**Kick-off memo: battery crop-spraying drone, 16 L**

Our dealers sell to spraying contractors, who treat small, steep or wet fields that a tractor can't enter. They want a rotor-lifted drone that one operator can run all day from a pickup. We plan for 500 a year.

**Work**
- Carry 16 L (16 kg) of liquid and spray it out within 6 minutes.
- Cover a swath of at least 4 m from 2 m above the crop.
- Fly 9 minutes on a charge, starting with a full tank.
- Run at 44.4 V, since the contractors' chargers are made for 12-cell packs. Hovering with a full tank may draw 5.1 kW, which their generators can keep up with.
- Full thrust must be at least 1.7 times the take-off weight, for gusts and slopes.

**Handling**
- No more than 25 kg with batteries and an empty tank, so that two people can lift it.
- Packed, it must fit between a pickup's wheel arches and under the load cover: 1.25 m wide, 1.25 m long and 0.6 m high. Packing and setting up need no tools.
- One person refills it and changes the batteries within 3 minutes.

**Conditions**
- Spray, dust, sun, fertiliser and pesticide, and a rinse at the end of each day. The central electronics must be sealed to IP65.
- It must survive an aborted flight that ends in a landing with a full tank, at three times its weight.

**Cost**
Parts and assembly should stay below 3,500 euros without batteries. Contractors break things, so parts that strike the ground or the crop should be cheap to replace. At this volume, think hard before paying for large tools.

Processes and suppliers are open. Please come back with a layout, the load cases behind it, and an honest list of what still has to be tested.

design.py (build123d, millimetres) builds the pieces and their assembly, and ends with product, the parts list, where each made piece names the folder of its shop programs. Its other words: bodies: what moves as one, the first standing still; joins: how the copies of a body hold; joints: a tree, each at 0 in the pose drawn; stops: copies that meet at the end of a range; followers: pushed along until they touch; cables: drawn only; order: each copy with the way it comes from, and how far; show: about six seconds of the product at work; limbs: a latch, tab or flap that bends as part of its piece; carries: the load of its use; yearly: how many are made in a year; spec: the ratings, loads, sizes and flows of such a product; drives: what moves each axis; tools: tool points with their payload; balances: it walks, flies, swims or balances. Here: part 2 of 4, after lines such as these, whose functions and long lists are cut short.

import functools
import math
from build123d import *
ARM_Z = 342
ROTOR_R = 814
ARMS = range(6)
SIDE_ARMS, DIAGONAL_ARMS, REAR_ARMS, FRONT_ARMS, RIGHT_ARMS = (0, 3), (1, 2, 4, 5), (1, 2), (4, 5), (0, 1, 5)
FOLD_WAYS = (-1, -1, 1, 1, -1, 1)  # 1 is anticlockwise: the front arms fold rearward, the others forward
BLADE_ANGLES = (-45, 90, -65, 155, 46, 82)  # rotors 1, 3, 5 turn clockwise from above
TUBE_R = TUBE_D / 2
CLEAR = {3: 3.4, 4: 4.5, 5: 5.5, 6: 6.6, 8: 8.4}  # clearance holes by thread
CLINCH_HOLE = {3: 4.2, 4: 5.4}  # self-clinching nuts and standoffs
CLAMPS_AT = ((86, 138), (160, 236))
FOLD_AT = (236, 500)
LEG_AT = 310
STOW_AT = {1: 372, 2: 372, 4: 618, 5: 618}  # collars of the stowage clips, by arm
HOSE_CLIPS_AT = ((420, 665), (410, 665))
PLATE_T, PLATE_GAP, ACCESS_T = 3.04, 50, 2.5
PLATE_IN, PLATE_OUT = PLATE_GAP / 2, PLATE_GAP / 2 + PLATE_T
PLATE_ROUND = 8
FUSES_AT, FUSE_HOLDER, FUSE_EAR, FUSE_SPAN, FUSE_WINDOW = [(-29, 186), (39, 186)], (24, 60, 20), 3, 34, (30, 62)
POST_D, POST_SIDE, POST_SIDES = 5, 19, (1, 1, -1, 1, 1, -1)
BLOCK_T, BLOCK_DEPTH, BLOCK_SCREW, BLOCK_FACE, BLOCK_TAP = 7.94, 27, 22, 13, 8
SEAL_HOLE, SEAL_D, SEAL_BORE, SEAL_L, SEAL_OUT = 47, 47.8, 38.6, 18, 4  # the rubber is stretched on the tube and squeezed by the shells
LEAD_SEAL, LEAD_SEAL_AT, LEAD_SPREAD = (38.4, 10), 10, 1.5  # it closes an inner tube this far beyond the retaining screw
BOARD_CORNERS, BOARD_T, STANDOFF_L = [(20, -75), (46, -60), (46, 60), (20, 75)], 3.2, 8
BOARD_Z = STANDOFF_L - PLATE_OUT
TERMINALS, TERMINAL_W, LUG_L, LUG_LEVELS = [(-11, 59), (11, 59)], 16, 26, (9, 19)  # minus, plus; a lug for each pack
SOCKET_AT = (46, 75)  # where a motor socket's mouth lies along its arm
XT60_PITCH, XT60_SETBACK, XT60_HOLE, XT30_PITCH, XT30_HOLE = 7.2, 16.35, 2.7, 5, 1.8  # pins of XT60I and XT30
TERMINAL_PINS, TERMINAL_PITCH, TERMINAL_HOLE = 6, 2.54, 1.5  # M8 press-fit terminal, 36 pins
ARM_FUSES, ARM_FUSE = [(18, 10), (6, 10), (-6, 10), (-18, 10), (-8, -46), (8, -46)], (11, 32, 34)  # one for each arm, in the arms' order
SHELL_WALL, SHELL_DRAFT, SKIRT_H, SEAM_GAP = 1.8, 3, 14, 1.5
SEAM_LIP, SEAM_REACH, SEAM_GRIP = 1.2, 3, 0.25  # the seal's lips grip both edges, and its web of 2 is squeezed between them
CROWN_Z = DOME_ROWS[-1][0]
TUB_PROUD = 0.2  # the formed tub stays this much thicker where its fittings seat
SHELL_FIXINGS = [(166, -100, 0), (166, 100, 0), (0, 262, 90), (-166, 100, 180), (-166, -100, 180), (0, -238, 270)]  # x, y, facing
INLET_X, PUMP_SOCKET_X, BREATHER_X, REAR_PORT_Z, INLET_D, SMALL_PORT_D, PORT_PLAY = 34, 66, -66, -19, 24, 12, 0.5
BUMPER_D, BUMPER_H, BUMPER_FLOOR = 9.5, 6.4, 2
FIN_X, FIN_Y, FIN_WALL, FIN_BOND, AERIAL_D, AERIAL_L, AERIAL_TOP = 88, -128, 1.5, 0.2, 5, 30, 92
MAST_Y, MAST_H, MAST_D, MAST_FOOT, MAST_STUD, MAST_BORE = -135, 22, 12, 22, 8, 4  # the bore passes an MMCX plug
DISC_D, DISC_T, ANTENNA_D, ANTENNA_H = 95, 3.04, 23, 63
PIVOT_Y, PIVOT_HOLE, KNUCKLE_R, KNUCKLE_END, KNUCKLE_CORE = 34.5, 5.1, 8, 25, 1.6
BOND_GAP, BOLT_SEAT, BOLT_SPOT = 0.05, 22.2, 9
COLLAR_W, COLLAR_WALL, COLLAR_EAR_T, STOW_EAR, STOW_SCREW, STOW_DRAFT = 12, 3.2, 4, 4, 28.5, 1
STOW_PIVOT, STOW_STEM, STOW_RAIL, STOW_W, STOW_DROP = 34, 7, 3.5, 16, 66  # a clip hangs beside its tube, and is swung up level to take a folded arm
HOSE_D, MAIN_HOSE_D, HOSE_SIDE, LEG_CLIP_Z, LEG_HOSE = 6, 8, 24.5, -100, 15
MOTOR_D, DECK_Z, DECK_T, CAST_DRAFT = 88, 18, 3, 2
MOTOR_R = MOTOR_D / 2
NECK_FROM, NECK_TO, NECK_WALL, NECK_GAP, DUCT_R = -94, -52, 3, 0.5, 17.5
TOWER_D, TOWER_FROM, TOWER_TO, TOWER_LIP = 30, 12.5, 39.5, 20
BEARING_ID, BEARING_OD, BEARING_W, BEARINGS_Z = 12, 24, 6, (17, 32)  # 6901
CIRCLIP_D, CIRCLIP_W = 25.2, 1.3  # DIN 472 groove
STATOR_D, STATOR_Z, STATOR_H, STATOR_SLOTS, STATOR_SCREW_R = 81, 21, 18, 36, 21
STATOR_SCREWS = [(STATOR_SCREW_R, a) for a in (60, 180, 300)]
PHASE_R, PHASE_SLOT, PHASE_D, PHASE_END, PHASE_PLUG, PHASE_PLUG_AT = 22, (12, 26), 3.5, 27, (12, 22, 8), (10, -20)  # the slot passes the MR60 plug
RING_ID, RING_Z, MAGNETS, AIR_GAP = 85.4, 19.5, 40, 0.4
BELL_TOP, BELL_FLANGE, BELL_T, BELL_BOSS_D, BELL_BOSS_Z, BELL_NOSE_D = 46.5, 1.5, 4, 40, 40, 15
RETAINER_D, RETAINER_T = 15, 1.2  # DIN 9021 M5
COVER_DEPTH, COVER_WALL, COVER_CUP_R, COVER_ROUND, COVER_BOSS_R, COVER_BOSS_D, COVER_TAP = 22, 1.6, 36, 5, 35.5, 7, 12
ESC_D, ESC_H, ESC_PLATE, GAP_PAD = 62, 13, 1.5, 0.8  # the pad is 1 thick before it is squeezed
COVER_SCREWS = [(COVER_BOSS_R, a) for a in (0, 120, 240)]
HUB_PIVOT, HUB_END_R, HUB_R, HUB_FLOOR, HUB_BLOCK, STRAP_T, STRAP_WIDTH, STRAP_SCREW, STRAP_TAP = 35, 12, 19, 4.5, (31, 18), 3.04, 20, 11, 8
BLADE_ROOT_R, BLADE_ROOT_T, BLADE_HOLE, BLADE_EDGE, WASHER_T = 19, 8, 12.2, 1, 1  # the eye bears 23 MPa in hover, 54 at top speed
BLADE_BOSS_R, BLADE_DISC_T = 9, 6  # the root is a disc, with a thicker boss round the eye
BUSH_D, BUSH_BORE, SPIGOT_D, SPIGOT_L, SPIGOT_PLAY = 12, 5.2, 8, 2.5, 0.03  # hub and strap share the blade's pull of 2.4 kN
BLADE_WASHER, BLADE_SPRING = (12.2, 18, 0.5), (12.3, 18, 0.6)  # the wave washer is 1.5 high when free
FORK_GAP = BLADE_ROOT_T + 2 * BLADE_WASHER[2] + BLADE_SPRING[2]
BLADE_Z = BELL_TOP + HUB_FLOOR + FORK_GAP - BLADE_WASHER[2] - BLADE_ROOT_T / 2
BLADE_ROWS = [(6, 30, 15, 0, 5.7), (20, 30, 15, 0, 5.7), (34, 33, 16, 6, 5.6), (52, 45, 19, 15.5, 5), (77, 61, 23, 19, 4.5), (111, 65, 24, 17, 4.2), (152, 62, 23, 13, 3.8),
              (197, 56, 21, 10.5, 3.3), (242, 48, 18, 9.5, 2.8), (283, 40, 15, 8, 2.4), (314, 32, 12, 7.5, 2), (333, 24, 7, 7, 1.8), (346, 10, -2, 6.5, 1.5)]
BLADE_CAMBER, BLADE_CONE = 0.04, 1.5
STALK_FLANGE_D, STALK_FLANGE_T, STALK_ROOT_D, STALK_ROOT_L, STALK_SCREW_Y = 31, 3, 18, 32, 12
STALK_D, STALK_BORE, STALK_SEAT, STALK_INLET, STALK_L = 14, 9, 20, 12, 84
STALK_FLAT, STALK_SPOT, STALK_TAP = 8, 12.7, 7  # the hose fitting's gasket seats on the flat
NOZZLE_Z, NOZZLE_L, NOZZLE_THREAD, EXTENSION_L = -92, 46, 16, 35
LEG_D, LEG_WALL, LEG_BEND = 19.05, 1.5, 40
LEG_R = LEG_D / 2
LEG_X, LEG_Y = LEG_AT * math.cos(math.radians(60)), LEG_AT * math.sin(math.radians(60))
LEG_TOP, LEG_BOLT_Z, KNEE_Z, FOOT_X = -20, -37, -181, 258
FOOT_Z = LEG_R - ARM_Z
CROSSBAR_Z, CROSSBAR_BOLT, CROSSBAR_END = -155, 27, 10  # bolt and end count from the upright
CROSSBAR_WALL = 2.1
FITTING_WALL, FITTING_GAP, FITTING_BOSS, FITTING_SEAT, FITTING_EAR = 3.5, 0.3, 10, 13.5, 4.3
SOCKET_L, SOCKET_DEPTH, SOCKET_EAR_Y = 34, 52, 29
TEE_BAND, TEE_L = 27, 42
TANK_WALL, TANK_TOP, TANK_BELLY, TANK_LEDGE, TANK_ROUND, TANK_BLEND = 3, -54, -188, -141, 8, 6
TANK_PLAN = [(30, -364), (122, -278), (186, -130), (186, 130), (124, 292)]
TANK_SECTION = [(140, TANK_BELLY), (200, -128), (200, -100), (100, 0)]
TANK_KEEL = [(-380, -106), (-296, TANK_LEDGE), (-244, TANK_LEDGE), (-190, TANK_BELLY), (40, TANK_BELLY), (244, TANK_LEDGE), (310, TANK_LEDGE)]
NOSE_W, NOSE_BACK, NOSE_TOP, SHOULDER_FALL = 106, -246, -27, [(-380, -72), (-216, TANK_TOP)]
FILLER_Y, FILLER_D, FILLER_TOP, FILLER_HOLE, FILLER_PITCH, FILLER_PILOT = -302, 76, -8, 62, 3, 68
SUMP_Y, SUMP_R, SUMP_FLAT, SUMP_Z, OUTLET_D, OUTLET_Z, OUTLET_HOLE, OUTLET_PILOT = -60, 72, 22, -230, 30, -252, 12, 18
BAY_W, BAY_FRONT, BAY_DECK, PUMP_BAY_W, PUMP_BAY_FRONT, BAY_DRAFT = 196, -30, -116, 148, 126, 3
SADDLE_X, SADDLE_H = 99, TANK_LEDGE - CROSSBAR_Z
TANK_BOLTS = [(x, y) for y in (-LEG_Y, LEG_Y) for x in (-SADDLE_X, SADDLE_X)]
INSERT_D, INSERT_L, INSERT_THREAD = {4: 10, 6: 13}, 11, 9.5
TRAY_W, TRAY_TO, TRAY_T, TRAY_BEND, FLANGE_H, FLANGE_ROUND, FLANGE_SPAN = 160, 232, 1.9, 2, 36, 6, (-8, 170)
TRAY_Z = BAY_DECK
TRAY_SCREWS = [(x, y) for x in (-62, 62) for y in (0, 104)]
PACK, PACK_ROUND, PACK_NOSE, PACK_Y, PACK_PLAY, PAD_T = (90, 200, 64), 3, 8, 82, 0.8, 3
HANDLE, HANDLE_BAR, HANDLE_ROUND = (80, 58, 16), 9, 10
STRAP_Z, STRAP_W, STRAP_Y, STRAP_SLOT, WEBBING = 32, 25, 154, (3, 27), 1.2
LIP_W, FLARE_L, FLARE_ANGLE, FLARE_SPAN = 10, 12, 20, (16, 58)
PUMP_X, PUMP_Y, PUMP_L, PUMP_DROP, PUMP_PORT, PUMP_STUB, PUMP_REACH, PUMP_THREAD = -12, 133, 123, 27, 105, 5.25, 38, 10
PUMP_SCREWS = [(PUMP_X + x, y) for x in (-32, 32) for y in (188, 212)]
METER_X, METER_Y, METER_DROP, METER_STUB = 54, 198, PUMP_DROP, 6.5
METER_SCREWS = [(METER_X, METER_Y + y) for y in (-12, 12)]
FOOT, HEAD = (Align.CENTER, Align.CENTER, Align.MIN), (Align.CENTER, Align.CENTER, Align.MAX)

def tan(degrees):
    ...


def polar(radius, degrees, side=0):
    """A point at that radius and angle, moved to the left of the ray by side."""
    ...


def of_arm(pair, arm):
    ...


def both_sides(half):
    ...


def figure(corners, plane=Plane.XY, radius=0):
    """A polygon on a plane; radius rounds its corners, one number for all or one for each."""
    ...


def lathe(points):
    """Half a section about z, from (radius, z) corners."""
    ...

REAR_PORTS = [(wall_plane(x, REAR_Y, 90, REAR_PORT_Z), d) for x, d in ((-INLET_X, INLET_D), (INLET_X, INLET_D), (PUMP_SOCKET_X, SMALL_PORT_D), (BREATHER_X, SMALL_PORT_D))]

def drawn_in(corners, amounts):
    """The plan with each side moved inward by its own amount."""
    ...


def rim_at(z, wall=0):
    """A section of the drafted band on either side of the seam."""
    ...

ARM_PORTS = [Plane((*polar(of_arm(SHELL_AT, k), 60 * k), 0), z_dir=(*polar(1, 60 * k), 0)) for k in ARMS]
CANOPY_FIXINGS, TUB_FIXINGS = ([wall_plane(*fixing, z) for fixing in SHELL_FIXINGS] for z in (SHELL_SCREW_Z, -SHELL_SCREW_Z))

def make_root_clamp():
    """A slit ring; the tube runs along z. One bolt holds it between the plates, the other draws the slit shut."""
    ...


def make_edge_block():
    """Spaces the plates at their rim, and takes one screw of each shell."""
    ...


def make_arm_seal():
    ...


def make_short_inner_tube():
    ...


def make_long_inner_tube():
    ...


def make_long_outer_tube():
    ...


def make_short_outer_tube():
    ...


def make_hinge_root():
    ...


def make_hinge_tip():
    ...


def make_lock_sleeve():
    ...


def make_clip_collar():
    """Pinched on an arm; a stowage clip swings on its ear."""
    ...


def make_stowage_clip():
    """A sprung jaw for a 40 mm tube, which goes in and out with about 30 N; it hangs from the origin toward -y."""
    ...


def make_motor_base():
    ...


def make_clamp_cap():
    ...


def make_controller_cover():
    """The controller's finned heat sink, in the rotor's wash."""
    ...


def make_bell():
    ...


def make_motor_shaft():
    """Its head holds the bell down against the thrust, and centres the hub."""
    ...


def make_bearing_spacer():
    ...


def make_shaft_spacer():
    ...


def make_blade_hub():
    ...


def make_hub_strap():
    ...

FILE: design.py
def make_blade_bush():
    """The blade's journal. Its spigots fit hub and strap, and the bolt clamps both on its shoulders, so that the bolt is only stretched."""
    spigot, end = (SPIGOT_D - SPIGOT_PLAY) / 2, FORK_GAP / 2 + SPIGOT_L
    half = [(BUSH_BORE / 2, end), (spigot - 0.3, end), (spigot, end - 0.3), (spigot, FORK_GAP / 2), (BUSH_D / 2, FORK_GAP / 2)]
    with BuildPart() as bush:
        revolve(lathe([*half, *[(r, -z) for r, z in reversed(half)]]))
    return bush.part


def aerofoil(row):
    """A blade's mean line and half thickness from leading to trailing edge: (y, z, half)."""
    x, chord, leading, pitch, thick = row
    points = []
    for u in (0, 0.04, 0.13, 0.3, 0.5, 0.72, 0.9, 1):
        y = leading - u * chord * math.cos(math.radians(pitch))
        camber = 4 * BLADE_CAMBER * min(pitch / 10, 1) * chord * u * (1 - u)
        fullness = 2.6 * math.sqrt(u) * (1 - u)
        points.append((y, y * tan(pitch) + camber + max(x - BLADE_ROWS[1][0], 0) * tan(BLADE_CONE), (BLADE_EDGE + (thick - BLADE_EDGE) * fullness) / 2))
    return points


def make_anticlockwise_blade():
    with BuildPart() as wing:
        for row in BLADE_ROWS:
            upper, lower = ([(y, z + side * half) for y, z, half in aerofoil(row)] for side in (1, -1))
            with BuildSketch(Plane.YZ.offset(row[0])):
                with BuildLine():
                    Spline(*upper)
                    Line(upper[-1], lower[-1])
                    Spline(*lower[::-1])
                    Line(lower[0], upper[0])
                make_face()
        loft()
        half = [(0.1 - BLADE_ROOT_R, BLADE_DISC_T / 2), (-BLADE_BOSS_R - 1, BLADE_DISC_T / 2), (-BLADE_BOSS_R, BLADE_ROOT_T / 2), (0, BLADE_ROOT_T / 2)]
        revolve(lathe([*[(r, -z) for r, z in reversed(half)], (-BLADE_ROOT_R, 0), *half]))
        Hole(BLADE_HOLE / 2, 2 * BLADE_ROOT_T)
    return wing.part


def make_clockwise_blade():
    with BuildPart() as wing:
        add(mirror(make_anticlockwise_blade(), Plane.XZ, mode=Mode.PRIVATE))
    return wing.part


# ---------------------------------------------------------------- spray stalk
STALK_WAY, STALK_WAY_END = 6, 3 - STALK_INLET


def make_stalk_root():
    r, seat = STALK_ROOT_D / 2, STALK_D / 2 + BOND_GAP
    with BuildPart() as root:
        revolve(lathe([(0, 0), (0, STALK_WAY_END + STALK_WAY / 2 * tan(31)), (STALK_WAY / 2, STALK_WAY_END), (STALK_WAY / 2, -STALK_SEAT), (seat, -STALK_SEAT), (seat, -STALK_ROOT_L), (r - 0.4, -STALK_ROOT_L), (r, 0.4 - STALK_ROOT_L),
                       (r, -STALK_FLANGE_T), (STALK_FLANGE_D / 2, -STALK_FLANGE_T), (STALK_FLANGE_D / 2, 0)]))
        with Locations((0, -STALK_SCREW_Y), (0, STALK_SCREW_Y)):
            Hole(3.2 / 2)
        with Locations(Plane((0, 0, -STALK_INLET), z_dir=(-1, 0, 0)).location):
            Cylinder(5 / 2, r, align=FOOT, mode=Mode.SUBTRACT)
            with Locations((0, 0, STALK_FLAT)):
                Cylinder(STALK_SPOT / 2, r, align=FOOT, mode=Mode.SUBTRACT)
    return root.part


def make_stalk_tube():
    """Polyurethane, so that it gives way when the nozzle strikes the crop."""
    with BuildPart() as tube:
        Cylinder(STALK_D / 2, STALK_L, align=HEAD)
        Hole(STALK_BORE / 2)
    return tube.part


# ---------------------------------------------------------------- landing gear
HOOP_PATH = [(LEG_X, -LEG_Y, LEG_TOP), (LEG_X, -LEG_Y, KNEE_Z), (FOOT_X, -LEG_Y, FOOT_Z), (FOOT_X, LEG_Y, FOOT_Z), (LEG_X, LEG_Y, KNEE_Z), (LEG_X, LEG_Y, LEG_TOP)]
HOOP_HOLES = [((LEG_X, side * LEG_Y, z), (*polar(1, angle), 0)) for side in (-1, 1) for z, angle in ((LEG_BOLT_Z, side * 60 + 90), (CROSSBAR_Z, 90))]


def make_landing_hoop():
    with BuildPart() as hoop:
        with BuildLine() as path:
            FilletPolyline(*HOOP_PATH, radius=LEG_BEND)
        with BuildSketch(Plane(HOOP_PATH[0])):
            Circle(LEG_R)
            Circle(LEG_R - LEG_WALL, mode=Mode.SUBTRACT)
        sweep(path=path.wire())
        with Locations(*[Plane(at, z_dir=along).location for at, along in HOOP_HOLES]):
            Cylinder(CLEAR[4] / 2, 2 * LEG_D, mode=Mode.SUBTRACT)
    return hoop.part


def make_crossbar():
    with BuildPart() as bar:
        with BuildSketch(Plane.YZ):
            Circle(LEG_R)
            Circle(LEG_R - CROSSBAR_WALL, mode=Mode.SUBTRACT)
        extrude(amount=LEG_X - CROSSBAR_END, both=True)
        with Locations((-SADDLE_X, 0), (SADDLE_X, 0)):
            Hole(CLEAR[6] / 2)
        with Locations((CROSSBAR_BOLT - LEG_X, 0), (LEG_X - CROSSBAR_BOLT, 0)):
            Cylinder(CLEAR[4] / 2, 2 * LEG_D, rotation=(90, 0, 0), mode=Mode.SUBTRACT)
    return bar.part


def tee_half(tube_r, length, depth, bolt, ear=0):
    """Half a tee: it clasps a tube along x, and holds a leg tube that ends against it along -y.
    One bolt goes through the leg tube; the other through an ear or, without one, through the clasped tube."""
    shell, stem, split_at = tube_r + FITTING_WALL, LEG_R + FITTING_WALL, Plane.XY.offset(FITTING_GAP)
    plan = [(stem + 1, -depth), (stem + 1, -shell - 3), (length / 2, -shell - 1), (length / 2, shell + 2)]
    with BuildPart() as half:
        Cylinder(shell, length + 2, rotation=(0, 90, 0))
        Cylinder(stem - 0.2, depth + 1, rotation=(90, 0, 0), align=FOOT)
        extrude(figure(both_sides(plan), split_at), shell + 1, taper=1, mode=Mode.INTERSECT)
        if ear:
            extrude(figure(both_sides([(9, tube_r), (6, ear + 5.5)]), split_at, [0, 5, 5, 0]), FITTING_EAR - FITTING_GAP, taper=2)
        with Locations(*[(0, y, FITTING_GAP) for y in ((-bolt,) if ear else (-bolt, 0))]):
            Cone(FITTING_BOSS / 2 + 0.5, FITTING_BOSS / 2, FITTING_SEAT - FITTING_GAP, align=FOOT)
        Cylinder(tube_r, 2 * length, rotation=(0, 90, 0), mode=Mode.SUBTRACT)
        Cylinder(LEG_R, 2 * depth, rotation=(90, 0, 0), align=FOOT, mode=Mode.SUBTRACT)
        with Locations((0, ear), (0, -bolt)):
            Cone(CLEAR[4] / 2 + 0.2, CLEAR[4] / 2, FITTING_SEAT, align=FOOT, mode=Mode.SUBTRACT)
    return half.part


def make_leg_socket():
    return tee_half(TUBE_R, SOCKET_L, SOCKET_DEPTH, -LEG_BOLT_Z, SOCKET_EAR_Y)


def make_crossbar_tee():
    return tee_half(LEG_R, TEE_BAND, TEE_L, CROSSBAR_BOLT)


# ---------------------------------------------------------------- tank
def tank_bay(width, front, depth):
    """Open to the rear; it widens from the deck, upward or downward, the way its half of the mould leaves."""
    draft, mouth = abs(depth) * tan(BAY_DRAFT), BAY_DECK + depth
    with BuildPart() as bay:
        extrude(figure(both_sides([(width / 2, BAY_DECK), (width / 2 + draft, mouth)]), Plane.XZ), 400, both=True)
        extrude(figure([(front, BAY_DECK), (400, BAY_DECK), (400, mouth), (front - draft, mouth)], Plane.YZ), 200, both=True, mode=Mode.INTERSECT)
    return bay.part


@functools.cache
def tank_body():
    """The tank's outside: hull, filler nose, battery and pump bays, and sump."""
    with BuildPart() as round_the_nose:
        extrude(figure([*SHOULDER_FALL, (400, TANK_TOP), (400, 0), (SHOULDER_FALL[0][0], 0)], Plane.YZ), 200, both=True)
        with Locations((0, NOSE_BACK, 0)):
            Box(NOSE_W, 200, 300, align=(Align.CENTER, Align.MAX, Align.CENTER), mode=Mode.SUBTRACT)
    with BuildPart() as tank:
        extrude(figure(both_sides(TANK_PLAN), Plane.XY.offset(TANK_BELLY)), NOSE_TOP - TANK_BELLY)
        extrude(figure(both_sides(TANK_SECTION), Plane.XZ), 400, both=True, mode=Mode.INTERSECT)
        extrude(figure([*TANK_KEEL, (TANK_KEEL[-1][0], 0), (TANK_KEEL[0][0], 0)], Plane.YZ), 200, both=True, mode=Mode.INTERSECT)
        add(round_the_nose.part, mode=Mode.SUBTRACT)
        add([tank_bay(BAY_W, BAY_FRONT, 100), tank_bay(PUMP_BAY_W, PUMP_BAY_FRONT, -100)], mode=Mode.SUBTRACT)
        fillet(tank.edges(), TANK_ROUND)
        sump = figure([(0, SUMP_Z), (SUMP_FLAT, SUMP_Z), (SUMP_R + 6, TANK_BELLY + 5), (0, TANK_BELLY + 5)], Plane.XZ, [0, TANK_BLEND, 0, 0])
        revolve(Pos(0, SUMP_Y) * sump, Axis((0, SUMP_Y, 0), (0, 0, 1)))
        fillet(tank.edges().filter_by(lambda e: e.is_closed).filter_by_position(Axis.Z, TANK_BELLY - 0.1, TANK_BELLY + 0.1), 2 * TANK_ROUND)
    return tank.part


TANK_HOLES = [((0, FILLER_Y, NOSE_TOP), FILLER_PILOT), ((0, SUMP_Y, SUMP_Z), OUTLET_PILOT)]  # cut after moulding
# Blind inserts stand in the mould, and the wall closes over each in a boss: (mouth, with the wall below it; thread)
TANK_INSERTS = [*[(Pos(*p, TANK_LEDGE) * Rot(180, 0, 0), 6) for p in TANK_BOLTS], *[(Pos(*p, BAY_DECK), 4) for p in TRAY_SCREWS]]


def insert_outline(d, more=0):
    """Half an insert's section, or with more, that of the boss over it. Knurl and anchor grooves aren't drawn"""
    r = INSERT_D[d] / 2 + more
    return figure([(0, 0), (0, -INSERT_L - more), (r, -INSERT_L - more), (r, 0)], Plane.XZ, [0, 0, 1 + more, 0])


def make_tank():
    bosses, pockets = ([place * revolve(insert_outline(d, more)) for place, d in TANK_INSERTS] for more in (TANK_WALL, 0))
    with BuildPart() as tank:
        add(tank_body())
        offset(amount=-TANK_WALL, mode=Mode.SUBTRACT)
        add(bosses)
        add(pockets, mode=Mode.SUBTRACT)
        for mouth, d in TANK_HOLES:
            with Locations(mouth):
                Cylinder(d / 2, 2 * TANK_WALL + 2, mode=Mode.SUBTRACT)
    return tank.part


TRAY_WINDOWS, TRAY_WINDOW = [(x, 54) for x in (-40, 40)], (50, 64)
TRAY_SIDE, TRAY_FRONT = PACK[0] + WEBBING + PACK_PLAY - TRAY_BEND, PACK_Y - PACK[1] / 2 - WEBBING + TRAY_BEND  # where the bends start
SIDE_H = 2 * TRAY_T + PAD_T + PACK[2] + 0.5  # the side flanges' lips lie just over the packs
SIDE_WINDOWS, SIDE_WINDOW = (30, 104), (58, 38)


def tray_floor():
    half = [(TRAY_W / 2, TRAY_FRONT), *[(TRAY_SIDE, y) for y in FLANGE_SPAN], (TRAY_W / 2, FLANGE_SPAN[1] + 10), (TRAY_W / 2, TRAY_TO)]
    with BuildSketch() as floor:
        add(figure(both_sides(half), radius=[0, 0, 0, 0, PLATE_ROUND, PLATE_ROUND, 0, 0, 0, 0]))
        with Locations(*TRAY_WINDOWS):
            RectangleRounded(*TRAY_WINDOW, PLATE_ROUND, mode=Mode.SUBTRACT)
        for d, places in ((4, TRAY_SCREWS), (3, PUMP_SCREWS + METER_SCREWS)):
            with Locations(*places):
                Circle(CLEAR[d] / 2, mode=Mode.SUBTRACT)
    return floor.sketch


def bent_leg(angle, straight):
    """The section of a bend and the leg after it. The sheet arrives along +x with its underside on y = 0, and turns toward +y."""
    outside = TRAY_BEND + TRAY_T
    with BuildSketch() as section, Locations((0, outside)):
        Circle(outside)
        Circle(TRAY_BEND, mode=Mode.SUBTRACT)
        add(figure([(0, 0), (0, -2 * outside), polar(2 * outside, angle - 90)]), mode=Mode.INTERSECT)
        with Locations(Location(polar(TRAY_BEND, angle - 90), angle)):
            Rectangle(straight, TRAY_T, align=(Align.MIN, Align.MAX))
    return section.sketch


def front_flange():
    """Bent up from a root on the y axis, toward +x."""
    with BuildPart() as flange:
        extrude(Plane.XZ * bent_leg(90, FLANGE_H - TRAY_BEND - TRAY_T), TRAY_W / 2, both=True)
        fillet(flange.edges().filter_by(Axis.X).group_by(Axis.Z)[-1], FLANGE_ROUND)
    return flange.part


def side_openings():
    """Windows and the strap's slot of a side flange, by y and height."""
    with BuildSketch() as openings:
        with Locations(*[(y, SIDE_H / 2) for y in SIDE_WINDOWS]):
            RectangleRounded(*SIDE_WINDOW, PLATE_ROUND)
        with Locations((STRAP_Y, STRAP_Z)):
            SlotOverall(STRAP_SLOT[1] + STRAP_SLOT[0], STRAP_SLOT[0], rotation=90)
    return openings.sketch


def side_flange():
    """The right one. Its lip holds a pack down, and its rear end flares out to the bay's wall."""
    outside, (front, rear) = TRAY_BEND + TRAY_T, FLANGE_SPAN
    with BuildPart() as flange:
        across = Plane((TRAY_SIDE, rear, 0), x_dir=(1, 0, 0), z_dir=(0, -1, 0))
        extrude(across * bent_leg(90, SIDE_H - 2 * outside), rear - front, dir=(0, -1, 0))
        extrude(across * Location((outside, SIDE_H - outside), 90) * bent_leg(90, LIP_W), rear - front, dir=(0, -1, 0))
        extrude(Plane((TRAY_SIDE + TRAY_BEND, rear, FLARE_SPAN[0]), x_dir=(0, 1, 0), z_dir=(0, 0, -1)) * bent_leg(FLARE_ANGLE, FLARE_L), FLARE_SPAN[1] - FLARE_SPAN[0], dir=(0, 0, 1))
        extrude(Plane.YZ.offset(TRAY_SIDE) * side_openings(), 2 * outside, dir=(1, 0, 0), mode=Mode.SUBTRACT)
    return flange.part


def make_battery_tray():
    """The packs slide in from behind under the lips, and the strap draws them against the front flange."""
    front, side = front_flange(), side_flange()
    with BuildPart() as tray:
        extrude(tray_floor(), TRAY_T)
        with Locations(Location((0, TRAY_FRONT), 270)):
            add(front)
        add(side)
        mirror(side, Plane.YZ)
    return tray.part


def make_battery_pad():
    """Keeps the packs from slipping, and off the screws' heads."""
    with BuildPart() as pad:
        with BuildSketch():
            with Locations((0, PACK_Y)):
                RectangleRounded(2 * PACK[0] - 8, PACK[1] - 8, PLATE_ROUND)
            with Locations(*TRAY_WINDOWS):
                RectangleRounded(*TRAY_WINDOW, PLATE_ROUND, mode=Mode.SUBTRACT)
            with Locations(*TRAY_SCREWS):
                Circle(5, mode=Mode.SUBTRACT)
        extrude(amount=PAD_T)
    return pad.part


# ---------------------------------------------------------------- standard parts
KEY = {3: 2.5, 4: 3, 5: 4, 6: 5}


def threaded_screw(d, length, head, key):
    """A screw from its head's outline; the origin is under the head."""
    top = head[-1][1]
    with BuildPart() as screw:
        revolve(lathe([(0, -length), (0.38 * d, -length), (d / 2, 0.12 * d - length), *head, (0, top)]))
        with BuildSketch(Plane.XY.offset(top)):
            RegularPolygon(key / 2, 6, major_radius=False)
        extrude(amount=-0.4 * d, mode=Mode.SUBTRACT)
    return screw.part


@functools.cache
def cap_screw(d, length):  # ISO 4762
    r = {3: 5.5, 4: 7, 5: 8.5}[d] / 2
    return threaded_screw(d, length, [(d / 2, 0), (r, 0), (r, 0.9 * d), (r - 0.1 * d, d)], KEY[d])


@functools.cache
def button_screw(d, length):  # ISO 7380
    r, h = {3: 5.7, 4: 7.6, 5: 9.5, 6: 10.5}[d] / 2, 0.55 * d
    return threaded_screw(d, length, [(d / 2, 0), (r, 0), (r, 0.15 * h), (0.8 * r, 0.62 * h), (0.48 * r, h)], {3: 2, 4: 2.5, 5: 3, 6: 4}[d])


@functools.cache
def nut(d, flats, height, collar=0):
    with BuildPart() as body:
        with BuildSketch():
            RegularPolygon(flats / 2, 6, major_radius=False)
        extrude(amount=height)
        if collar:
            with Locations((0, 0, height)):
                Cone(0.47 * flats, 0.4 * flats, collar, align=FOOT)
        Hole(d / 2)
    return body.part


def lock_nut(d):  # ISO 10511
    return nut(d, *{3: (5.5, 2.4, 1.6), 4: (7, 3.2, 1.8), 5: (8, 4.7, 1.5), 8: (13, 6.8, 2.4)}[d])


def flange_nut():  # DIN 6926 M5
    with BuildPart() as body:
        add(nut(5, 8, 5.2, 1.9))
        Cone(5.9, 5, 1.2, align=FOOT)
        Hole(5 / 2)
    return body.part


def ring(bore, outside, height):
    with BuildPart() as body:
        Cylinder(outside / 2, height, align=FOOT)
        Hole(bore / 2)
    return body.part


def spun(points):
    with BuildPart() as body:
        revolve(lathe(points))
    return body.part


@functools.cache
def clinch_nut(d):
    shank, (body, height) = CLINCH_HOLE[d] / 2, {3: (6.3, 1.5), 4: (7.9, 2)}[d]
    return spun([(d / 2, -0.9), (shank, -0.9), (shank, 0), (body / 2, 0), (body / 2, height), (d / 2, height)])


def circlip():  # DIN 472 24 x 1.2
    with BuildPart() as clip:
        with BuildSketch():
            Circle(CIRCLIP_D / 2)
            with Locations((0.5, 0)):
                Circle(10.4, mode=Mode.SUBTRACT)
            with Locations((12, 0)):
                Rectangle(6, 6, mode=Mode.SUBTRACT)
        extrude(amount=-1.2)
    return clip.part


# ---------------------------------------------------------------- bought units
def stator():
    top, yoke = STATOR_Z + STATOR_H, 30
    with BuildPart() as body:
        revolve(lathe([(TOWER_D / 2 + 0.02, DECK_Z), (24, DECK_Z), (24, 27), (yoke - 3, 27), (yoke - 3, STATOR_Z), (yoke, STATOR_Z), (yoke, top), (yoke - 3, top), (yoke - 3, 31), (18, 31), (18, top - 2), (TOWER_D / 2 + 0.02, top - 2)]))
        with BuildSketch(Plane.XY.offset(STATOR_Z)):
            with PolarLocations(STATOR_D / 2 - 6, STATOR_SLOTS):
                Rectangle(11, 2.6)
            with PolarLocations(STATOR_D / 2 - 0.75, STATOR_SLOTS):
                Rectangle(1.3, 5.4)
        extrude(amount=STATOR_H)
        with Locations((0, 0, STATOR_Z + STATOR_H / 2)), PolarLocations(34.7, STATOR_SLOTS):
            Box(7.6, 4.9, STATOR_H + 4)  # coils
        with Locations(*[(*polar(*p), DECK_Z) for p in STATOR_SCREWS]):
            Cylinder(3 / 2, 8, align=FOOT, mode=Mode.SUBTRACT)
        with Locations((PHASE_R - 1, 0, DECK_Z)):
            Box(PHASE_SLOT[0] + 1.5, 16, PHASE_END - DECK_Z, align=FOOT, mode=Mode.SUBTRACT)  # way for the phase leads
    return body.part


def magnet_ring():
    inner = STATOR_D / 2 + AIR_GAP
    with BuildPart() as body:
        with Locations((0, 0, RING_Z)):
            Cylinder(MOTOR_R, BELL_TOP - BELL_FLANGE - RING_Z, align=FOOT)
        Hole(RING_ID / 2)
        with Locations((0, 0, STATOR_Z)), PolarLocations(inner, MAGNETS):
            Box(2, 5.4, STATOR_H, align=(Align.MIN, Align.CENTER, Align.MIN))
    return body.part


def mr60_key(grip=0):
    return figure(drawn_in([(-10, 1), (8, 1), (10, 3), (10, 7), (-10, 7)], [-grip] * 5), Plane.YZ)


PHASE_MOUTH = Pos(*PHASE_PLUG_AT, NECK_GAP + ESC_PLATE)


def motor_controller():
    """Potted, with its heat spreader underneath and the phase socket on top; its ears are clamped between base and cover."""
    with BuildPart() as body:
        with BuildSketch(Plane.XY.offset(NECK_GAP)):
            Circle(ESC_D / 2)
            for radius, angle in COVER_SCREWS:
                with Locations(polar(radius - 4, angle)):
                    SlotCenterToCenter(8, 7, rotation=angle)
            with Locations(*[polar(*p) for p in COVER_SCREWS]):
                Circle(CLEAR[3] / 2, mode=Mode.SUBTRACT)
        extrude(amount=ESC_PLATE)
        with Locations((0, 0, NECK_GAP)):
            Cylinder(ESC_D / 2, ESC_H, align=HEAD)
        with Locations(PHASE_MOUTH):
            Box(*PHASE_PLUG, align=(Align.MIN, Align.CENTER, Align.MIN))
        extrude(PHASE_MOUTH * mr60_key(), 8, dir=(1, 0, 0), mode=Mode.SUBTRACT)
    return body.part


def phase_plug():
    with BuildPart() as plug:
        with Locations((0, 0, 0.2)):
            Box(*PHASE_PLUG[:2], PHASE_PLUG[2] - 0.4, align=(Align.MAX, Align.CENTER, Align.MIN))
        extrude(mr60_key(0.02), 7.5, dir=(1, 0, 0))
    return plug.part


def push_fitting():
    """M5 stud, for 6 mm hose; it seats on the stalk root at z = 0."""
    return spun([(1.5, -4.5), (2.5, -4.5), (2.5, 0), (5, 0), (5, 12), (4, 12), (4, 13.5), (5.4, 13.5), (5.4, 15), (HOSE_D / 2, 15), (HOSE_D / 2, 4), (1.5, 4)])


NOZZLE_SOCKET, NOZZLE_SPIGOT = 12, 8


def nozzle_body():
    """Socket for the stalk on top, diaphragm anti-drip valve toward +x."""
    thread, seat = NOZZLE_THREAD / 2, STALK_D / 2 + BOND_GAP
    with BuildPart() as body:
        revolve(lathe([(0, 0), (9.5, 0), (11, -1.5), (11, -11), (8.5, -14), (8.5, 2 - NOZZLE_L), (10, -NOZZLE_L), (thread, -NOZZLE_L), (thread, -NOZZLE_L - NOZZLE_SPIGOT), (0, -NOZZLE_L - NOZZLE_SPIGOT)]))
        valve = figure([(0, 0), (0, 7.5), (13, 7.5), (13, 12.5), (25, 12.5), (27, 10), (27, 7), (33, 6.5), (33, 0)], Plane.XY.offset(-28))
        revolve(valve, Axis((0, 0, -28), (1, 0, 0)))
        Cylinder(seat, NOZZLE_SOCKET, align=HEAD, mode=Mode.SUBTRACT)
        Hole(3)
    return body.part


def nozzle_cap():
    with BuildPart() as cap:
        revolve(lathe([(0, 0), (11.5, 0), (11.5, -12), (8, -16), (5, -16), (4.5, -22), (0, -22)]))
        with Locations((0, 0, -6.5)), PolarLocations(11.5, 6):
            Box(4, 2.2, 11)
        Cylinder(NOZZLE_THREAD / 2, NOZZLE_SPIGOT + 1, align=HEAD, mode=Mode.SUBTRACT)
        Hole(0.8)
        with Locations((0, 0, -22)):
            Box(12, 1.4, 4, mode=Mode.SUBTRACT)  # fan slot
    return cap.part


def nozzle_extension():
    thread, end = NOZZLE_THREAD / 2, -EXTENSION_L
    return spun([(thread, 0), (11.5, 0), (11.5, -12), (7.5, -16), (7.5, end + 3), (10, end), (thread, end), (thread, end - NOZZLE_SPIGOT), (3, end - NOZZLE_SPIGOT), (3, -NOZZLE_SPIGOT - 1), (thread, -NOZZLE_SPIGOT - 1)])


def hose_clip(tube_r, hose_d, reach):
    with BuildPart() as clip:
        with BuildSketch(Plane.YZ):
            Circle(tube_r + 1.2)
            with Locations((reach, 0)):
                Circle(hose_d / 2 + 1.3)
                Circle(hose_d / 2 + 0.2, mode=Mode.SUBTRACT)
            Circle(tube_r, mode=Mode.SUBTRACT)
        extrude(amount=3, both=True)
    return clip.part


# An arm's leads: diameter, finish, pin on the plug, and place in the bundle. Plus lies to the right of the arm
RED, DARK, WHITE = "red rubber", "black rubber", "white rubber"
ARM_LEADS = [(4, RED, -XT60_PITCH / 2, 6, 2.2), (4, DARK, XT60_PITCH / 2, 6, -2.2), (2, WHITE, 0, 9.4, 0)]


def lead_seal():
    """It is slit to take the leads, and squeezed shut by the tube."""
    with BuildPart() as seal:
        Cylinder(LEAD_SEAL[0] / 2, LEAD_SEAL[1], align=FOOT)
        for d, _, pin, *_ in ARM_LEADS:
            with Locations((LEAD_SPREAD * pin, 0)):
                Hole(d / 2)
    return seal.part


def seam_seals():
    """The rear, the front and a side length of the H-section between the shells; each ends against two arm seals."""
    outer, inner, web, lean = SEAM_GRIP, SHELL_WALL - SEAM_GRIP, SEAM_GAP / 2, tan(SHELL_DRAFT)
    half = [(-SEAM_LIP, 0), (-SEAM_LIP / 2, SEAM_REACH), (outer, SEAM_REACH), (outer, web), (inner, web), (inner, SEAM_REACH), (SHELL_WALL + SEAM_LIP / 2, SEAM_REACH), (SHELL_WALL + SEAM_LIP, 0)]
    section = [(inward + abs(z) * lean, z) for inward, z in [*half, *[(inward, -z) for inward, z in half[-2:0:-1]]]]
    rim = rim_at(0).outer_wire()
    with BuildPart() as strip:
        sweep(figure(section, Plane(rim @ 0, x_dir=Vector(0, 0, 1).cross(rim % 0), z_dir=rim % 0)), rim)
        with Locations(*[port.location for port in ARM_PORTS]):
            Cylinder(SEAL_D / 2 - SEAM_GRIP, 2 * SEAL_L, mode=Mode.SUBTRACT)
        with Locations(*[Location((x, y), facing) * Pos(-inner - 0.1, 0) for x, y, facing in SHELL_FIXINGS]):
            Box(SEAL_L, BLOCK_T + 1, SEAL_L, align=(Align.MAX, Align.CENTER, Align.CENTER), mode=Mode.SUBTRACT)  # the inner lip is notched at the edge blocks
    return [strip.solids().sort_by_distance((x, y, 0))[0] for x, y, _ in (SHELL_FIXINGS[n] for n in (2, 5, 1))]


def fold_bumper():
    r = BUMPER_D / 2
    return spun([(CLEAR[3] / 2, 0), (r, 0), (r - 0.3, BUMPER_H), (3.1, BUMPER_H), (3.1, BUMPER_FLOOR), (CLEAR[3] / 2, BUMPER_FLOOR)])


def gnss_antenna():
    r = ANTENNA_D / 2
    with BuildPart() as body:
        revolve(figure([(0, 0), (r + 4, 0), (r + 4, 4), (r, 16), (r - 0.5, ANTENNA_H), (0, ANTENNA_H)], Plane.XZ, [0, 0, 1, 6, 3, 0]))
        Cylinder(MAST_STUD / 2, 9, align=FOOT, mode=Mode.SUBTRACT)
    return body.part


def module(size, ports):
    """A cased avionics module with its socket wells; a port: (side, place along it)."""
    with BuildPart() as case:
        with BuildSketch():
            RectangleRounded(*size[:2], 3)
        extrude(amount=size[2])
        chamfer(case.edges().group_by(Axis.Z)[-1], 1)
        for side, place in ports:
            with Locations(port_of(size, side, place)):
                Box(*((2, 9) if side % 180 == 0 else (9, 2)), 5, mode=Mode.SUBTRACT)
    return case.part


def port_of(size, side, place):
    return (*polar(size[side % 180 // 90] / 2, side, place), 7)


XT60 = (16, 15.6, 8.2)


def motor_socket():
    """XT60I, its mouth on x = 0."""
    with BuildPart() as socket:
        Box(*XT60, align=(Align.MAX, Align.CENTER, Align.MIN))
        extrude(xt60_key(), -8, dir=(1, 0, 0), mode=Mode.SUBTRACT)
    return socket.part


def xt60_key(grip=0):
    return figure(drawn_in([(-6.8, 1), (4.8, 1), (6.8, 3), (6.8, 5.2), (4.8, 7.2), (-6.8, 7.2)], [-grip] * 6), Plane.YZ)


def motor_plug():
    with BuildPart() as plug:
        with Locations((0, 0, 0.2)):
            Box(XT60[0] - 2, XT60[1], XT60[2] - 0.4, align=(Align.MIN, Align.CENTER, Align.MIN))
        extrude(xt60_key(0.02), -7.5, dir=(1, 0, 0))
    return plug.part


SMALL_PLUG, SIGNAL_PLUG = (10.2, 5.2, 16), (20, 5.8, 9.8)


def upright_plug(size):
    """A board socket with its keyed plug in it."""
    with BuildPart() as plug:
        Box(*size, align=FOOT)
        chamfer(plug.edges().filter_by(Axis.Z).group_by(Axis.X)[-1], 1.2)
    return plug.part


def battery_terminal():
    """A pressed-in M8 bush with two ring lugs bolted on it, under a rubber boot; the lugs point to +y."""
    with BuildPart() as terminal:
        Box(TERMINAL_W + 2, TERMINAL_W + 2, LUG_LEVELS[1] + 7, align=FOOT)
        fillet(terminal.edges().filter_by(Axis.Z), 2)
        with Locations(*[(0, 0, z) for z in LUG_LEVELS]):
            Cylinder(5.5, LUG_L, rotation=(-90, 0, 0), align=FOOT)
        with GridLocations(TERMINAL_PITCH, TERMINAL_PITCH, TERMINAL_PINS, TERMINAL_PINS):
            Cylinder(TERMINAL_HOLE / 2 + 0.02, BOARD_T + 0.3, align=HEAD)  # square pins whose corners bite into the plating, drawn round
    return terminal.part


def fuse_holder():
    """Its cover lifts off the bolted fuse; the leads leave along y."""
    with BuildPart() as holder:
        with BuildSketch():
            RectangleRounded(*FUSE_HOLDER[:2], 3)
        extrude(amount=FUSE_HOLDER[2])
        chamfer(holder.edges().group_by(Axis.Z)[-1], 2)
        with BuildSketch():
            SlotCenterToCenter(FUSE_SPAN, 8)
        extrude(amount=FUSE_EAR)
        with GridLocations(FUSE_SPAN, 1, 2, 1):
            Hole(CLEAR[3] / 2)
    return holder.part


def arm_fuse():
    """A blade fuse, standing in its board holder."""
    width, length, height = ARM_FUSE
    with BuildPart() as fuse:
        Box(width, length, 14, align=FOOT)
        Box(width - 1.4, length - 1, height, align=FOOT)
    return fuse.part


INLET_PIN, INLET_IN, PLUG_OUT, PUMP_PLUG_OUT, SMALL_PORT_IN = 5, 14, 30, 42, 9


def inlet_key(grip=0):
    """The flat that lets the plug in one way only."""
    with BuildSketch(Plane.XY.offset(9)) as key:
        Circle(INLET_D / 2 - 2 + grip)
        with Locations((0, INLET_D / 2 - 4 + grip)):
            Rectangle(INLET_D, INLET_D, align=(Align.CENTER, Align.MIN), mode=Mode.SUBTRACT)
    return key.sketch


def battery_inlet():
    r = INLET_D / 2
    with BuildPart() as inlet:
        revolve(lathe([(0, -INLET_IN), (r, -INLET_IN), (r, 0), (r + 2, 0), (r + 2, 3), (r, 3), (r, 9), (0, 9)]))
        extrude(inlet_key(), -13, mode=Mode.SUBTRACT)
    return inlet.part


def battery_plug():
    r = INLET_D / 2
    with BuildPart() as plug:
        revolve(lathe([(0, 9), (r + 1, 9), (r + 1, PLUG_OUT - 6), (r - 1, PLUG_OUT), (0, PLUG_OUT)]))
        extrude(inlet_key(0.02), -12.5)
    return plug.part

def pump_socket():  # M12, A-coded
    r = SMALL_PORT_D / 2
    return spun([(0, -SMALL_PORT_IN), (r, -SMALL_PORT_IN), (r, 0), (8.5, 0), (8.5, 4), (7.5, 4), (7.5, 12), (r, 12), (r, 4), (0, 4)])


def pump_plug():
    r = SMALL_PORT_D / 2
    return spun([(0, 5), (r, 5), (r, 12), (7.5, 12), (7.5, 22), (6.5, 22), (6.5, 33), (3.5, PUMP_PLUG_OUT), (0, PUMP_PLUG_OUT)])


def breather():
    r = SMALL_PORT_D / 2
    return spun([(3, -SMALL_PORT_IN), (r, -SMALL_PORT_IN), (r, 0), (8.5, 0), (8.5, 4), (7, 6), (0, 6), (0, 3), (3, 3)])


MANIFOLD_L, MANIFOLD_T, MANIFOLD_PORTS, MANIFOLD_COLLET = 44, 13, (-8, -19.5), 5


def manifold():
    """Four push-fit ports; it lies on the shell at z = 0, with its screw on the origin."""
    with BuildPart() as body:
        with BuildSketch(), Locations((0, -10.5)):
            RectangleRounded(MANIFOLD_L, 30, 3)
        extrude(amount=MANIFOLD_T)
        with Locations(*[(0, y, 7) for y in MANIFOLD_PORTS]):
            Cylinder(5.4, MANIFOLD_L + 2 * MANIFOLD_COLLET, rotation=(0, 90, 0))
            Cylinder(MAIN_HOSE_D / 2, 2 * MANIFOLD_L, rotation=(0, 90, 0), mode=Mode.SUBTRACT)
        with Locations((0, sum(MANIFOLD_PORTS) / 2, 7)):
            Cylinder(3, 12, rotation=(90, 0, 0), mode=Mode.SUBTRACT)
        Hole(CLEAR[3] / 2)
    return body.part


def tank_insert(d):
    """Blind; its face is flush with the tank's outside, which lies below z = 0."""
    with BuildPart() as insert:
        revolve(insert_outline(d))
        Cylinder(d / 2, INSERT_THREAD, align=HEAD, mode=Mode.SUBTRACT)
    return insert.part


def tank_saddle():
    with BuildPart() as saddle:
        with Locations((0, 0, 5)):
            Cylinder(10, SADDLE_H - 5, align=FOOT)
        Cylinder(LEG_R, 30, rotation=(0, 90, 0), mode=Mode.SUBTRACT)
        Hole(CLEAR[6] / 2)
    return saddle.part


GASKET_T, CAP_SKIRT = 1.6, 15  # the gaskets are 2 thick before they are squeezed
STRAINER_SEAT = (67, 1.3)  # its lip lies below the neck's rim, so that the cap seals on the neck
FILLER_NECK, OUTLET_NECK = FILLER_TOP - NOSE_TOP, SUMP_Z - OUTLET_Z


def welded_neck(d, bore, pilot, height, seat=None):
    """Spun into a hole of the tank's wall, which lies below z = 0."""
    r, guide = d / 2, pilot / 2 - 0.1
    mouth = [(seat[0] / 2, height), (seat[0] / 2, height - seat[1]), (bore / 2, height - seat[1])] if seat else [(bore / 2, height)]
    return spun([(bore / 2, -TANK_WALL), (guide, -TANK_WALL), (guide, 0), (r + 4, 0), (r + 4, 2.5), (r, 3.5), (r, height), *mouth])


def filler_cap():
    """Vented; its seal lies on z = 0."""
    r = FILLER_D / 2
    with BuildPart() as cap:
        revolve(lathe([(0.6, 0), (r, 0), (r, -CAP_SKIRT), (r + 8, -CAP_SKIRT), (r + 8, 1), (r + 6, 3), (9, 3), (8, 5), (0.6, 5)]))
        with Locations((0, 0, -7.5)), PolarLocations(r + 8, 16):
            Cylinder(3, 15)
    return cap.part


def strainer():
    r, lip = FILLER_HOLE / 2 - 0.5, STRAINER_SEAT[0] / 2 - 0.3
    return spun([(0, -60), (r - 6, -60), (r, 0), (lip, 0), (lip, 1), (r - 1, 1), (r - 7, -59), (0, -59)])


OUTLET_PORT = (30, -9)


def outlet_cap():
    """Screws on the sump's spout, whose gasket lies on z = 0; a swivel elbow leads off toward +x."""
    r, (reach, level) = OUTLET_D / 2, OUTLET_PORT
    with BuildPart() as cap:
        revolve(lathe([(0, 0), (r, 0), (r, 13), (r + 3.5, 13), (r + 3.5, -2), (8, -3), (7, level - 5), (0, level - 6)]))
        with Locations((0, 0, level)):
            Cylinder(6, reach, rotation=(0, 90, 0), align=FOOT)
            Cylinder(MAIN_HOSE_D / 2, reach, rotation=(0, 90, 0), align=FOOT, mode=Mode.SUBTRACT)
        Cylinder(4.5, 2 - level, align=HEAD, mode=Mode.SUBTRACT)
    return cap.part


def pump_body():
    """Its shaft runs along y from the origin; the feet are on top."""
    with BuildPart() as pump:
        Cylinder(23, 72, rotation=(-90, 0, 0), align=FOOT)
        with BuildSketch(Plane.XZ.offset(-72)):
            RectangleRounded(48, 48, 9)
        extrude(amount=-43)
        with BuildSketch(Plane.XZ.offset(-115)):
            RectangleRounded(38, 38, 9)
        extrude(amount=115 - PUMP_L)
        with Locations((0, 67, PUMP_DROP)):
            Box(76, 36, 7, align=HEAD)
        with Locations((0, PUMP_PORT, 0)):
            Cylinder(PUMP_STUB, PUMP_REACH, rotation=(0, 90, 0), align=FOOT)
            Cylinder(PUMP_THREAD / 2, PUMP_REACH, rotation=(0, -90, 0), align=FOOT)
            Cylinder(7, 30, align=HEAD)  # bypass valve
            Cylinder(2.5, 2 * PUMP_REACH, rotation=(0, 90, 0), mode=Mode.SUBTRACT)
        revolve(figure([(0, 0), (4, 0), (4, 12), (13.5, 12), (13.5, 58), (4, 58), (4, 74), (12, 74), (12, 90), (0, 90)]), Axis.Y, mode=Mode.SUBTRACT)
        with Locations(*[(x - PUMP_X, y - PUMP_Y, PUMP_DROP) for x, y in PUMP_SCREWS]):
            Cylinder(3 / 2, 7, align=HEAD, mode=Mode.SUBTRACT)
    return pump.part


def pump_rotor():
    with BuildPart() as rotor:
        revolve(figure([(0, 1), (3.97, 1), (3.97, 13), (13, 13), (13, 57), (3.97, 57), (3.97, 89.95), (0, 89.95)]), Axis.Y)
        with Locations((0, 82, 2)):
            Cylinder(9, 8, rotation=(90, 0, 0))  # eccentric
    return rotor.part


SPLITTER_X, SPLITTER_PORTS, SPLITTER_REACH = -45, (6, 18), 17


def splitter():
    """Screwed on the pump's outlet by its swivel nut; two ports toward +y."""
    with BuildPart() as body:
        with Locations((SPLITTER_X, PUMP_PORT, 0)):
            with Locations((6, 0, 0)):
                Cylinder(7.5, 24, rotation=(0, 90, 0))
            with Locations((0, 0, -6)):
                Cylinder(6, 30, align=FOOT)
            with Locations(*[(0, 0, z) for z in SPLITTER_PORTS]):
                Cylinder(5.8, SPLITTER_REACH, rotation=(-90, 0, 0), align=FOOT)
                Cylinder(MAIN_HOSE_D / 2, SPLITTER_REACH, rotation=(-90, 0, 0), align=FOOT, mode=Mode.SUBTRACT)
            Cylinder(3.5, 21, align=FOOT, mode=Mode.SUBTRACT)
            Cylinder(2.5, 8, rotation=(0, 90, 0), align=FOOT, mode=Mode.SUBTRACT)
        with Locations((-PUMP_REACH, PUMP_PORT, 0)):
            Cylinder(PUMP_THREAD / 2, 12, rotation=(0, 90, 0), align=FOOT, mode=Mode.SUBTRACT)
    return body.part


METER_L = 52


def suction_elbow():
    """From the flow meter's outlet stub to the pump's inlet stub; the origin is its corner."""
    to_pump, to_meter = METER_X - PUMP_X - PUMP_REACH, PUMP_Y + PUMP_PORT - METER_Y - METER_L / 2
    with BuildPart() as elbow:
        Sphere(8.5)
        for plane, reach, stub in ((Plane(origin=(0, 0, 0), z_dir=(-1, 0, 0)), to_pump, PUMP_STUB), (Plane.XZ, to_meter, METER_STUB)):
            with Locations(plane.location):
                Cylinder(8.2, reach + 8, align=FOOT)
                with Locations((0, 0, reach)):
                    Cylinder(stub - 0.02, 8, align=FOOT, mode=Mode.SUBTRACT)
        Cylinder(3, to_pump, rotation=(0, -90, 0), align=FOOT, mode=Mode.SUBTRACT)
        Cylinder(3.2, to_meter, rotation=(90, 0, 0), align=FOOT, mode=Mode.SUBTRACT)
    return elbow.part


def flow_meter():
    with BuildPart() as meter:
        with Locations((0, 0, METER_DROP)):
            Cylinder(17, METER_DROP + 8, align=HEAD)
        Cylinder(METER_STUB, METER_L, rotation=(90, 0, 0))
        Cylinder(MAIN_HOSE_D / 2, METER_L, rotation=(90, 0, 0), mode=Mode.SUBTRACT)
        with Locations(*[(0, y - METER_Y, METER_DROP) for _, y in METER_SCREWS]):
            Cylinder(3 / 2, 7, align=HEAD, mode=Mode.SUBTRACT)
    return meter.part


def battery_pack():
    """Its handle reaches to the bay's mouth."""
    (width, reach, height), end = HANDLE, PACK[1] / 2
    with BuildPart() as pack:
        with BuildSketch():
            RectangleRounded(*PACK[:2], PACK_NOSE)
        extrude(amount=PACK[2])
        fillet(pack.edges().filter_by(Plane.XY), PACK_ROUND)
        with BuildSketch(Plane.XY.offset(STRAP_Z - TRAY_T - PAD_T)), Locations((0, end)):
            RectangleRounded(width, 2 * reach, HANDLE_ROUND)
            RectangleRounded(width - 2 * HANDLE_BAR, 2 * (reach - HANDLE_BAR), HANDLE_ROUND / 2, mode=Mode.SUBTRACT)
        extrude(amount=height / 2, both=True)
        with Locations((24, end, PACK[2] - 14)):
            Box(20, 12, 9, mode=Mode.SUBTRACT)  # socket for balancer and thermistor
    return pack.part


PACK_END = PACK_Y + PACK[1] / 2


def battery_strap():
    """Each half is sewn thick behind its slot in a side flange; a cam buckle draws them tight round both handles. The tray's underside is z = 0."""
    grip, outside = PACK_END + HANDLE[1], TRAY_SIDE + TRAY_BEND + TRAY_T
    way_round = both_sides([(PACK[0], STRAP_Y - WEBBING / 2), (PACK[0], PACK_END - PACK_NOSE), ((PACK[0] + HANDLE[0]) / 2, grip)])
    with BuildPart() as strap:
        with BuildSketch(Plane.XY.offset(STRAP_Z)):
            add(figure(drawn_in(way_round, [-WEBBING] * 5 + [0]), radius=[0, 0, *[HANDLE_ROUND + WEBBING] * 2, 0, 0]))
            add(figure(way_round, radius=[0, 0, HANDLE_ROUND, HANDLE_ROUND, 0, 0]), mode=Mode.SUBTRACT)
            for side in (1, -1):
                with Locations((side * (PACK[0] + outside + 1) / 2, STRAP_Y)):
                    Rectangle(outside + 1 - PACK[0], WEBBING)
                with Locations((side * (outside + 1.8), STRAP_Y)):
                    Rectangle(3.6, 12)
        extrude(amount=STRAP_W / 2, both=True)
        with BuildSketch(Plane.XZ.offset(-grip)), Locations((0, STRAP_Z)):
            RectangleRounded(36, STRAP_W + 6, 3)
        extrude(amount=-10)
    return strap.part


# ---------------------------------------------------------------- where things stand
LEVEL, FLIP = Pos(0, 0, ARM_Z), Rot(180, 0, 0)
ALONG = Plane.YZ.location  # lays a piece's z along an arm
ARM = [LEVEL * Rot(0, 0, 60 * k) for k in ARMS]
FOLD = [ARM[k] * Pos(of_arm(FOLD_AT, k), 0, 0) for k in ARMS]
HINGE = [FOLD[k] * Rot(90 - 90 * FOLD_WAYS[k], 0, 0) for k in ARMS]
PIVOT = [FOLD[k] * Pos(0, FOLD_WAYS[k] * PIVOT_Y, 0) for k in ARMS]
HOSE_WAYS = [1 if k in RIGHT_ARMS else -1 for k in ARMS]  # the side of the outer tube where its hose lies; the clips hang on the other
MOTOR = [ARM[k] * Pos(ROTOR_R, 0, 0) for k in ARMS]
ROTOR = [MOTOR[k] * Rot(0, 0, BLADE_ANGLES[k] - 60 * k) for k in ARMS]
BLADE = [[ROTOR[k] * Rot(0, 0, turn) * Pos(HUB_PIVOT, 0, BLADE_Z) for turn in (0, 180)] for k in ARMS]
FORK = [p * Pos(0, 0, BELL_TOP + HUB_FLOOR - BLADE_Z) for pair in BLADE for p in pair]
STALK = [MOTOR[k] * Pos(0, 0, -COVER_DEPTH) for k in ARMS]
NOZZLE = [STALK[k] * Pos(0, 0, NOZZLE_Z) * Rot(0, 0, 180 * (k in (0, 1, 5)) - 60 * k) for k in ARMS]
COLLAR = [ARM[k] * Plane((r, 0, 0), x_dir=(0, -HOSE_WAYS[k], 0), z_dir=(-HOSE_WAYS[k], 0, 0)).location for k, r in STOW_AT.items()]
STOW = [ARM[k] * Pos(r + COLLAR_EAR_T / 2, -HOSE_WAYS[k] * STOW_PIVOT, 0) * ALONG for k, r in STOW_AT.items()]
HOSE_CLIPS = [ARM[k] * Pos(of_arm(HOSE_CLIPS_AT, k)[end], 0, 0) * Rot(-90 if k in DIAGONAL_ARMS and not end else 90 - 90 * HOSE_WAYS[k], 0, 0) for end in (0, 1) for k in ARMS]
LEAD_SEALS = [ARM[k] * Pos(sum(of_arm(CLAMPS_AT, k)) / 2 + LEAD_SEAL_AT, 0, 0) for k in ARMS]
CLAMP = [ARM[k] * Pos(r, 0, 0) * Rot(90 + 90 * POST_SIDES[k], 0, 0) for k in ARMS for r in of_arm(CLAMPS_AT, k)]  # the slit lies away from the stop post
BLOCK = [LEVEL * Pos(x, y, 0) * Rot(0, 0, a) * Rot(90, 0, 0) * Pos(0, 0, -BLOCK_T / 2) for x, y, a in SHELL_FIXINGS]
SOCKET = [ARM[k] * Pos(LEG_AT, 0, 0) * Rot(90, 0, 0) for k in DIAGONAL_ARMS]
TEE = [LEVEL * Plane((sx * LEG_X, sy * LEG_Y, CROSSBAR_Z), x_dir=(0, 0, sx * sy), z_dir=(0, sy, 0)).location for sy in (-1, 1) for sx in (-1, 1)]
OTHER_HALF = Rot(0, 180, 0)
BOARD_TOP = BOARD_Z + BOARD_T
PLUG = [ARM[k] * Pos(of_arm(SOCKET_AT, k), 0, BOARD_TOP) for k in ARMS]
PUMP_Z = TRAY_Z - PUMP_DROP
PUMP, METER = LEVEL * Pos(PUMP_X, PUMP_Y, PUMP_Z), LEVEL * Pos(METER_X, METER_Y, TRAY_Z - METER_DROP)
MANIFOLD_FIXINGS, BUMPER_FIXINGS = (1, 3), (4, 0)
MANIFOLD = [LEVEL * TUB_FIXINGS[k].offset(TUB_PROUD).location for k in MANIFOLD_FIXINGS]
BUMPERS = [LEVEL * CANOPY_FIXINGS[k].location for k in BUMPER_FIXINGS]
SHELL_SCREWS = [LEVEL * seat.location for seat in [f for k, f in enumerate(CANOPY_FIXINGS) if k not in BUMPER_FIXINGS] + [f.offset(TUB_PROUD) for k, f in enumerate(TUB_FIXINGS) if k not in MANIFOLD_FIXINGS]]
*INLETS, PUMP_SOCKET, BREATHER = (LEVEL * plane.offset(TUB_PROUD).location for plane, _ in REAR_PORTS)
PORT_NUTS = [LEVEL * plane.offset(-SHELL_WALL).location * FLIP for plane, _ in REAR_PORTS]
OUTLET = LEVEL * Pos(0, SUMP_Y, OUTLET_Z - GASKET_T)
FILLER = LEVEL * Pos(0, FILLER_Y, FILLER_TOP)
MAST = LEVEL * Pos(0, MAST_Y, CROWN_Z)
PACK_X = (-PACK[0] / 2, PACK[0] / 2)
DECK = PLATE_OUT + ACCESS_T
FUSES = [LEVEL * Pos(*at, -PLATE_IN) for at in FUSES_AT]
# Avionics by size, place and socket wells
MODULES = {"Flight controller": ((46, 72, 18), (0, 0, DECK), [(180, 0), (90, -12), (0, 20), (270, 0), (0, -24)]),
           "Power module": ((40, 36, 14), (0, 92, DECK), [(270, 12), (180, 0)]),
           "Receiver": ((52, 36, 14), (0, -82, DECK), [(90, 0), (0, 0), (180, 0)]),
           "CAN hub": ((36, 60, 14), (112, 84, PLATE_OUT), [(180, 18), (180, 0)]),
           "Positioning unit": ((60, 40, 14), (0, -182, PLATE_OUT), [(90, 0), (0, 0)])}


def placed(points, z, turn=Location()):
    return [LEVEL * Pos(x, y, z) * turn for x, y in points]


if __name__ == "__main__":
    root_clamp, edge_block, arm_seal = make_root_clamp(), make_edge_block(), make_arm_seal()
    short_inner_tube, long_inner_tube, long_outer_tube, short_outer_tube = make_short_inner_tube(), make_long_inner_tube(), make_long_outer_tube(), make_short_outer_tube()
    hinge_root, hinge_tip, sleeve, clip_collar, stowage_clip = make_hinge_root(), make_hinge_tip(), make_lock_sleeve(), make_clip_collar(), make_stowage_clip()
    motor_base, clamp_cap, controller_cover, bell, motor_shaft, bearing_spacer = make_motor_base(), make_clamp_cap(), make_controller_cover(), make_bell(), make_motor_shaft(), make_bearing_spacer()
    blade_hub, hub_strap, anticlockwise_blade, clockwise_blade = make_blade_hub(), make_hub_strap(), make_anticlockwise_blade(), make_clockwise_blade()
    stalk_root, stalk_tube, landing_hoop, crossbar, leg_socket, crossbar_tee = make_stalk_root(), make_stalk_tube(), make_landing_hoop(), make_crossbar(), make_leg_socket(), make_crossbar_tee()
    wound_stator, magnets, controller, snap_ring, fitting, mr60, gap_pad = stator(), magnet_ring(), motor_controller(), circlip(), push_fitting(), phase_plug(), ring(4, ESC_D - 2, GAP_PAD)
    body, cap, extension, clip, socket, plug, terminal = nozzle_body(), nozzle_cap(), nozzle_extension(), hose_clip(TUBE_R, HOSE_D, HOSE_SIDE), motor_socket(), motor_plug(), battery_terminal()
    inner_ring, outer_ring, retainer, washer = ring(BEARING_ID, 15.8, BEARING_W), ring(16.4, BEARING_OD, BEARING_W), ring(5.3, RETAINER_D, RETAINER_T), ring(*BLADE_WASHER)
    standoff, post, aerial = ring(3, CLINCH_HOLE[3], STANDOFF_L), ring(3, POST_D, PLATE_GAP), spun([(0, -AERIAL_L), (AERIAL_D / 2 - 0.05, -AERIAL_L), (AERIAL_D / 2 - 0.05, 0), (0, 0)])
    tank_nut, tray_nut, saddle, hose_block, pack = tank_insert(6), tank_insert(4), tank_saddle(), manifold(), battery_pack()
    shaft_spacer, pivot_washer, blade_bush, blade_spring, blade_nut = make_shaft_spacer(), ring(5.3, 10, WASHER_T), make_blade_bush(), ring(*BLADE_SPRING), flange_nut()
    holder, blade_fuse, inlet, pack_plug, bumper, tube_seal, wave_washer = fuse_holder(), arm_fuse(), battery_inlet(), battery_plug(), fold_bumper(), lead_seal(), ring(4.3, 10, 0.5)
    (rear_seam, front_seam, side_seam), leg_clip = seam_seals(), hose_clip(LEG_R, MAIN_HOSE_D, LEG_HOSE)
    modules = {name: LEVEL * Pos(*at) * module(size, ports) for name, (size, at, ports) in MODULES.items()}
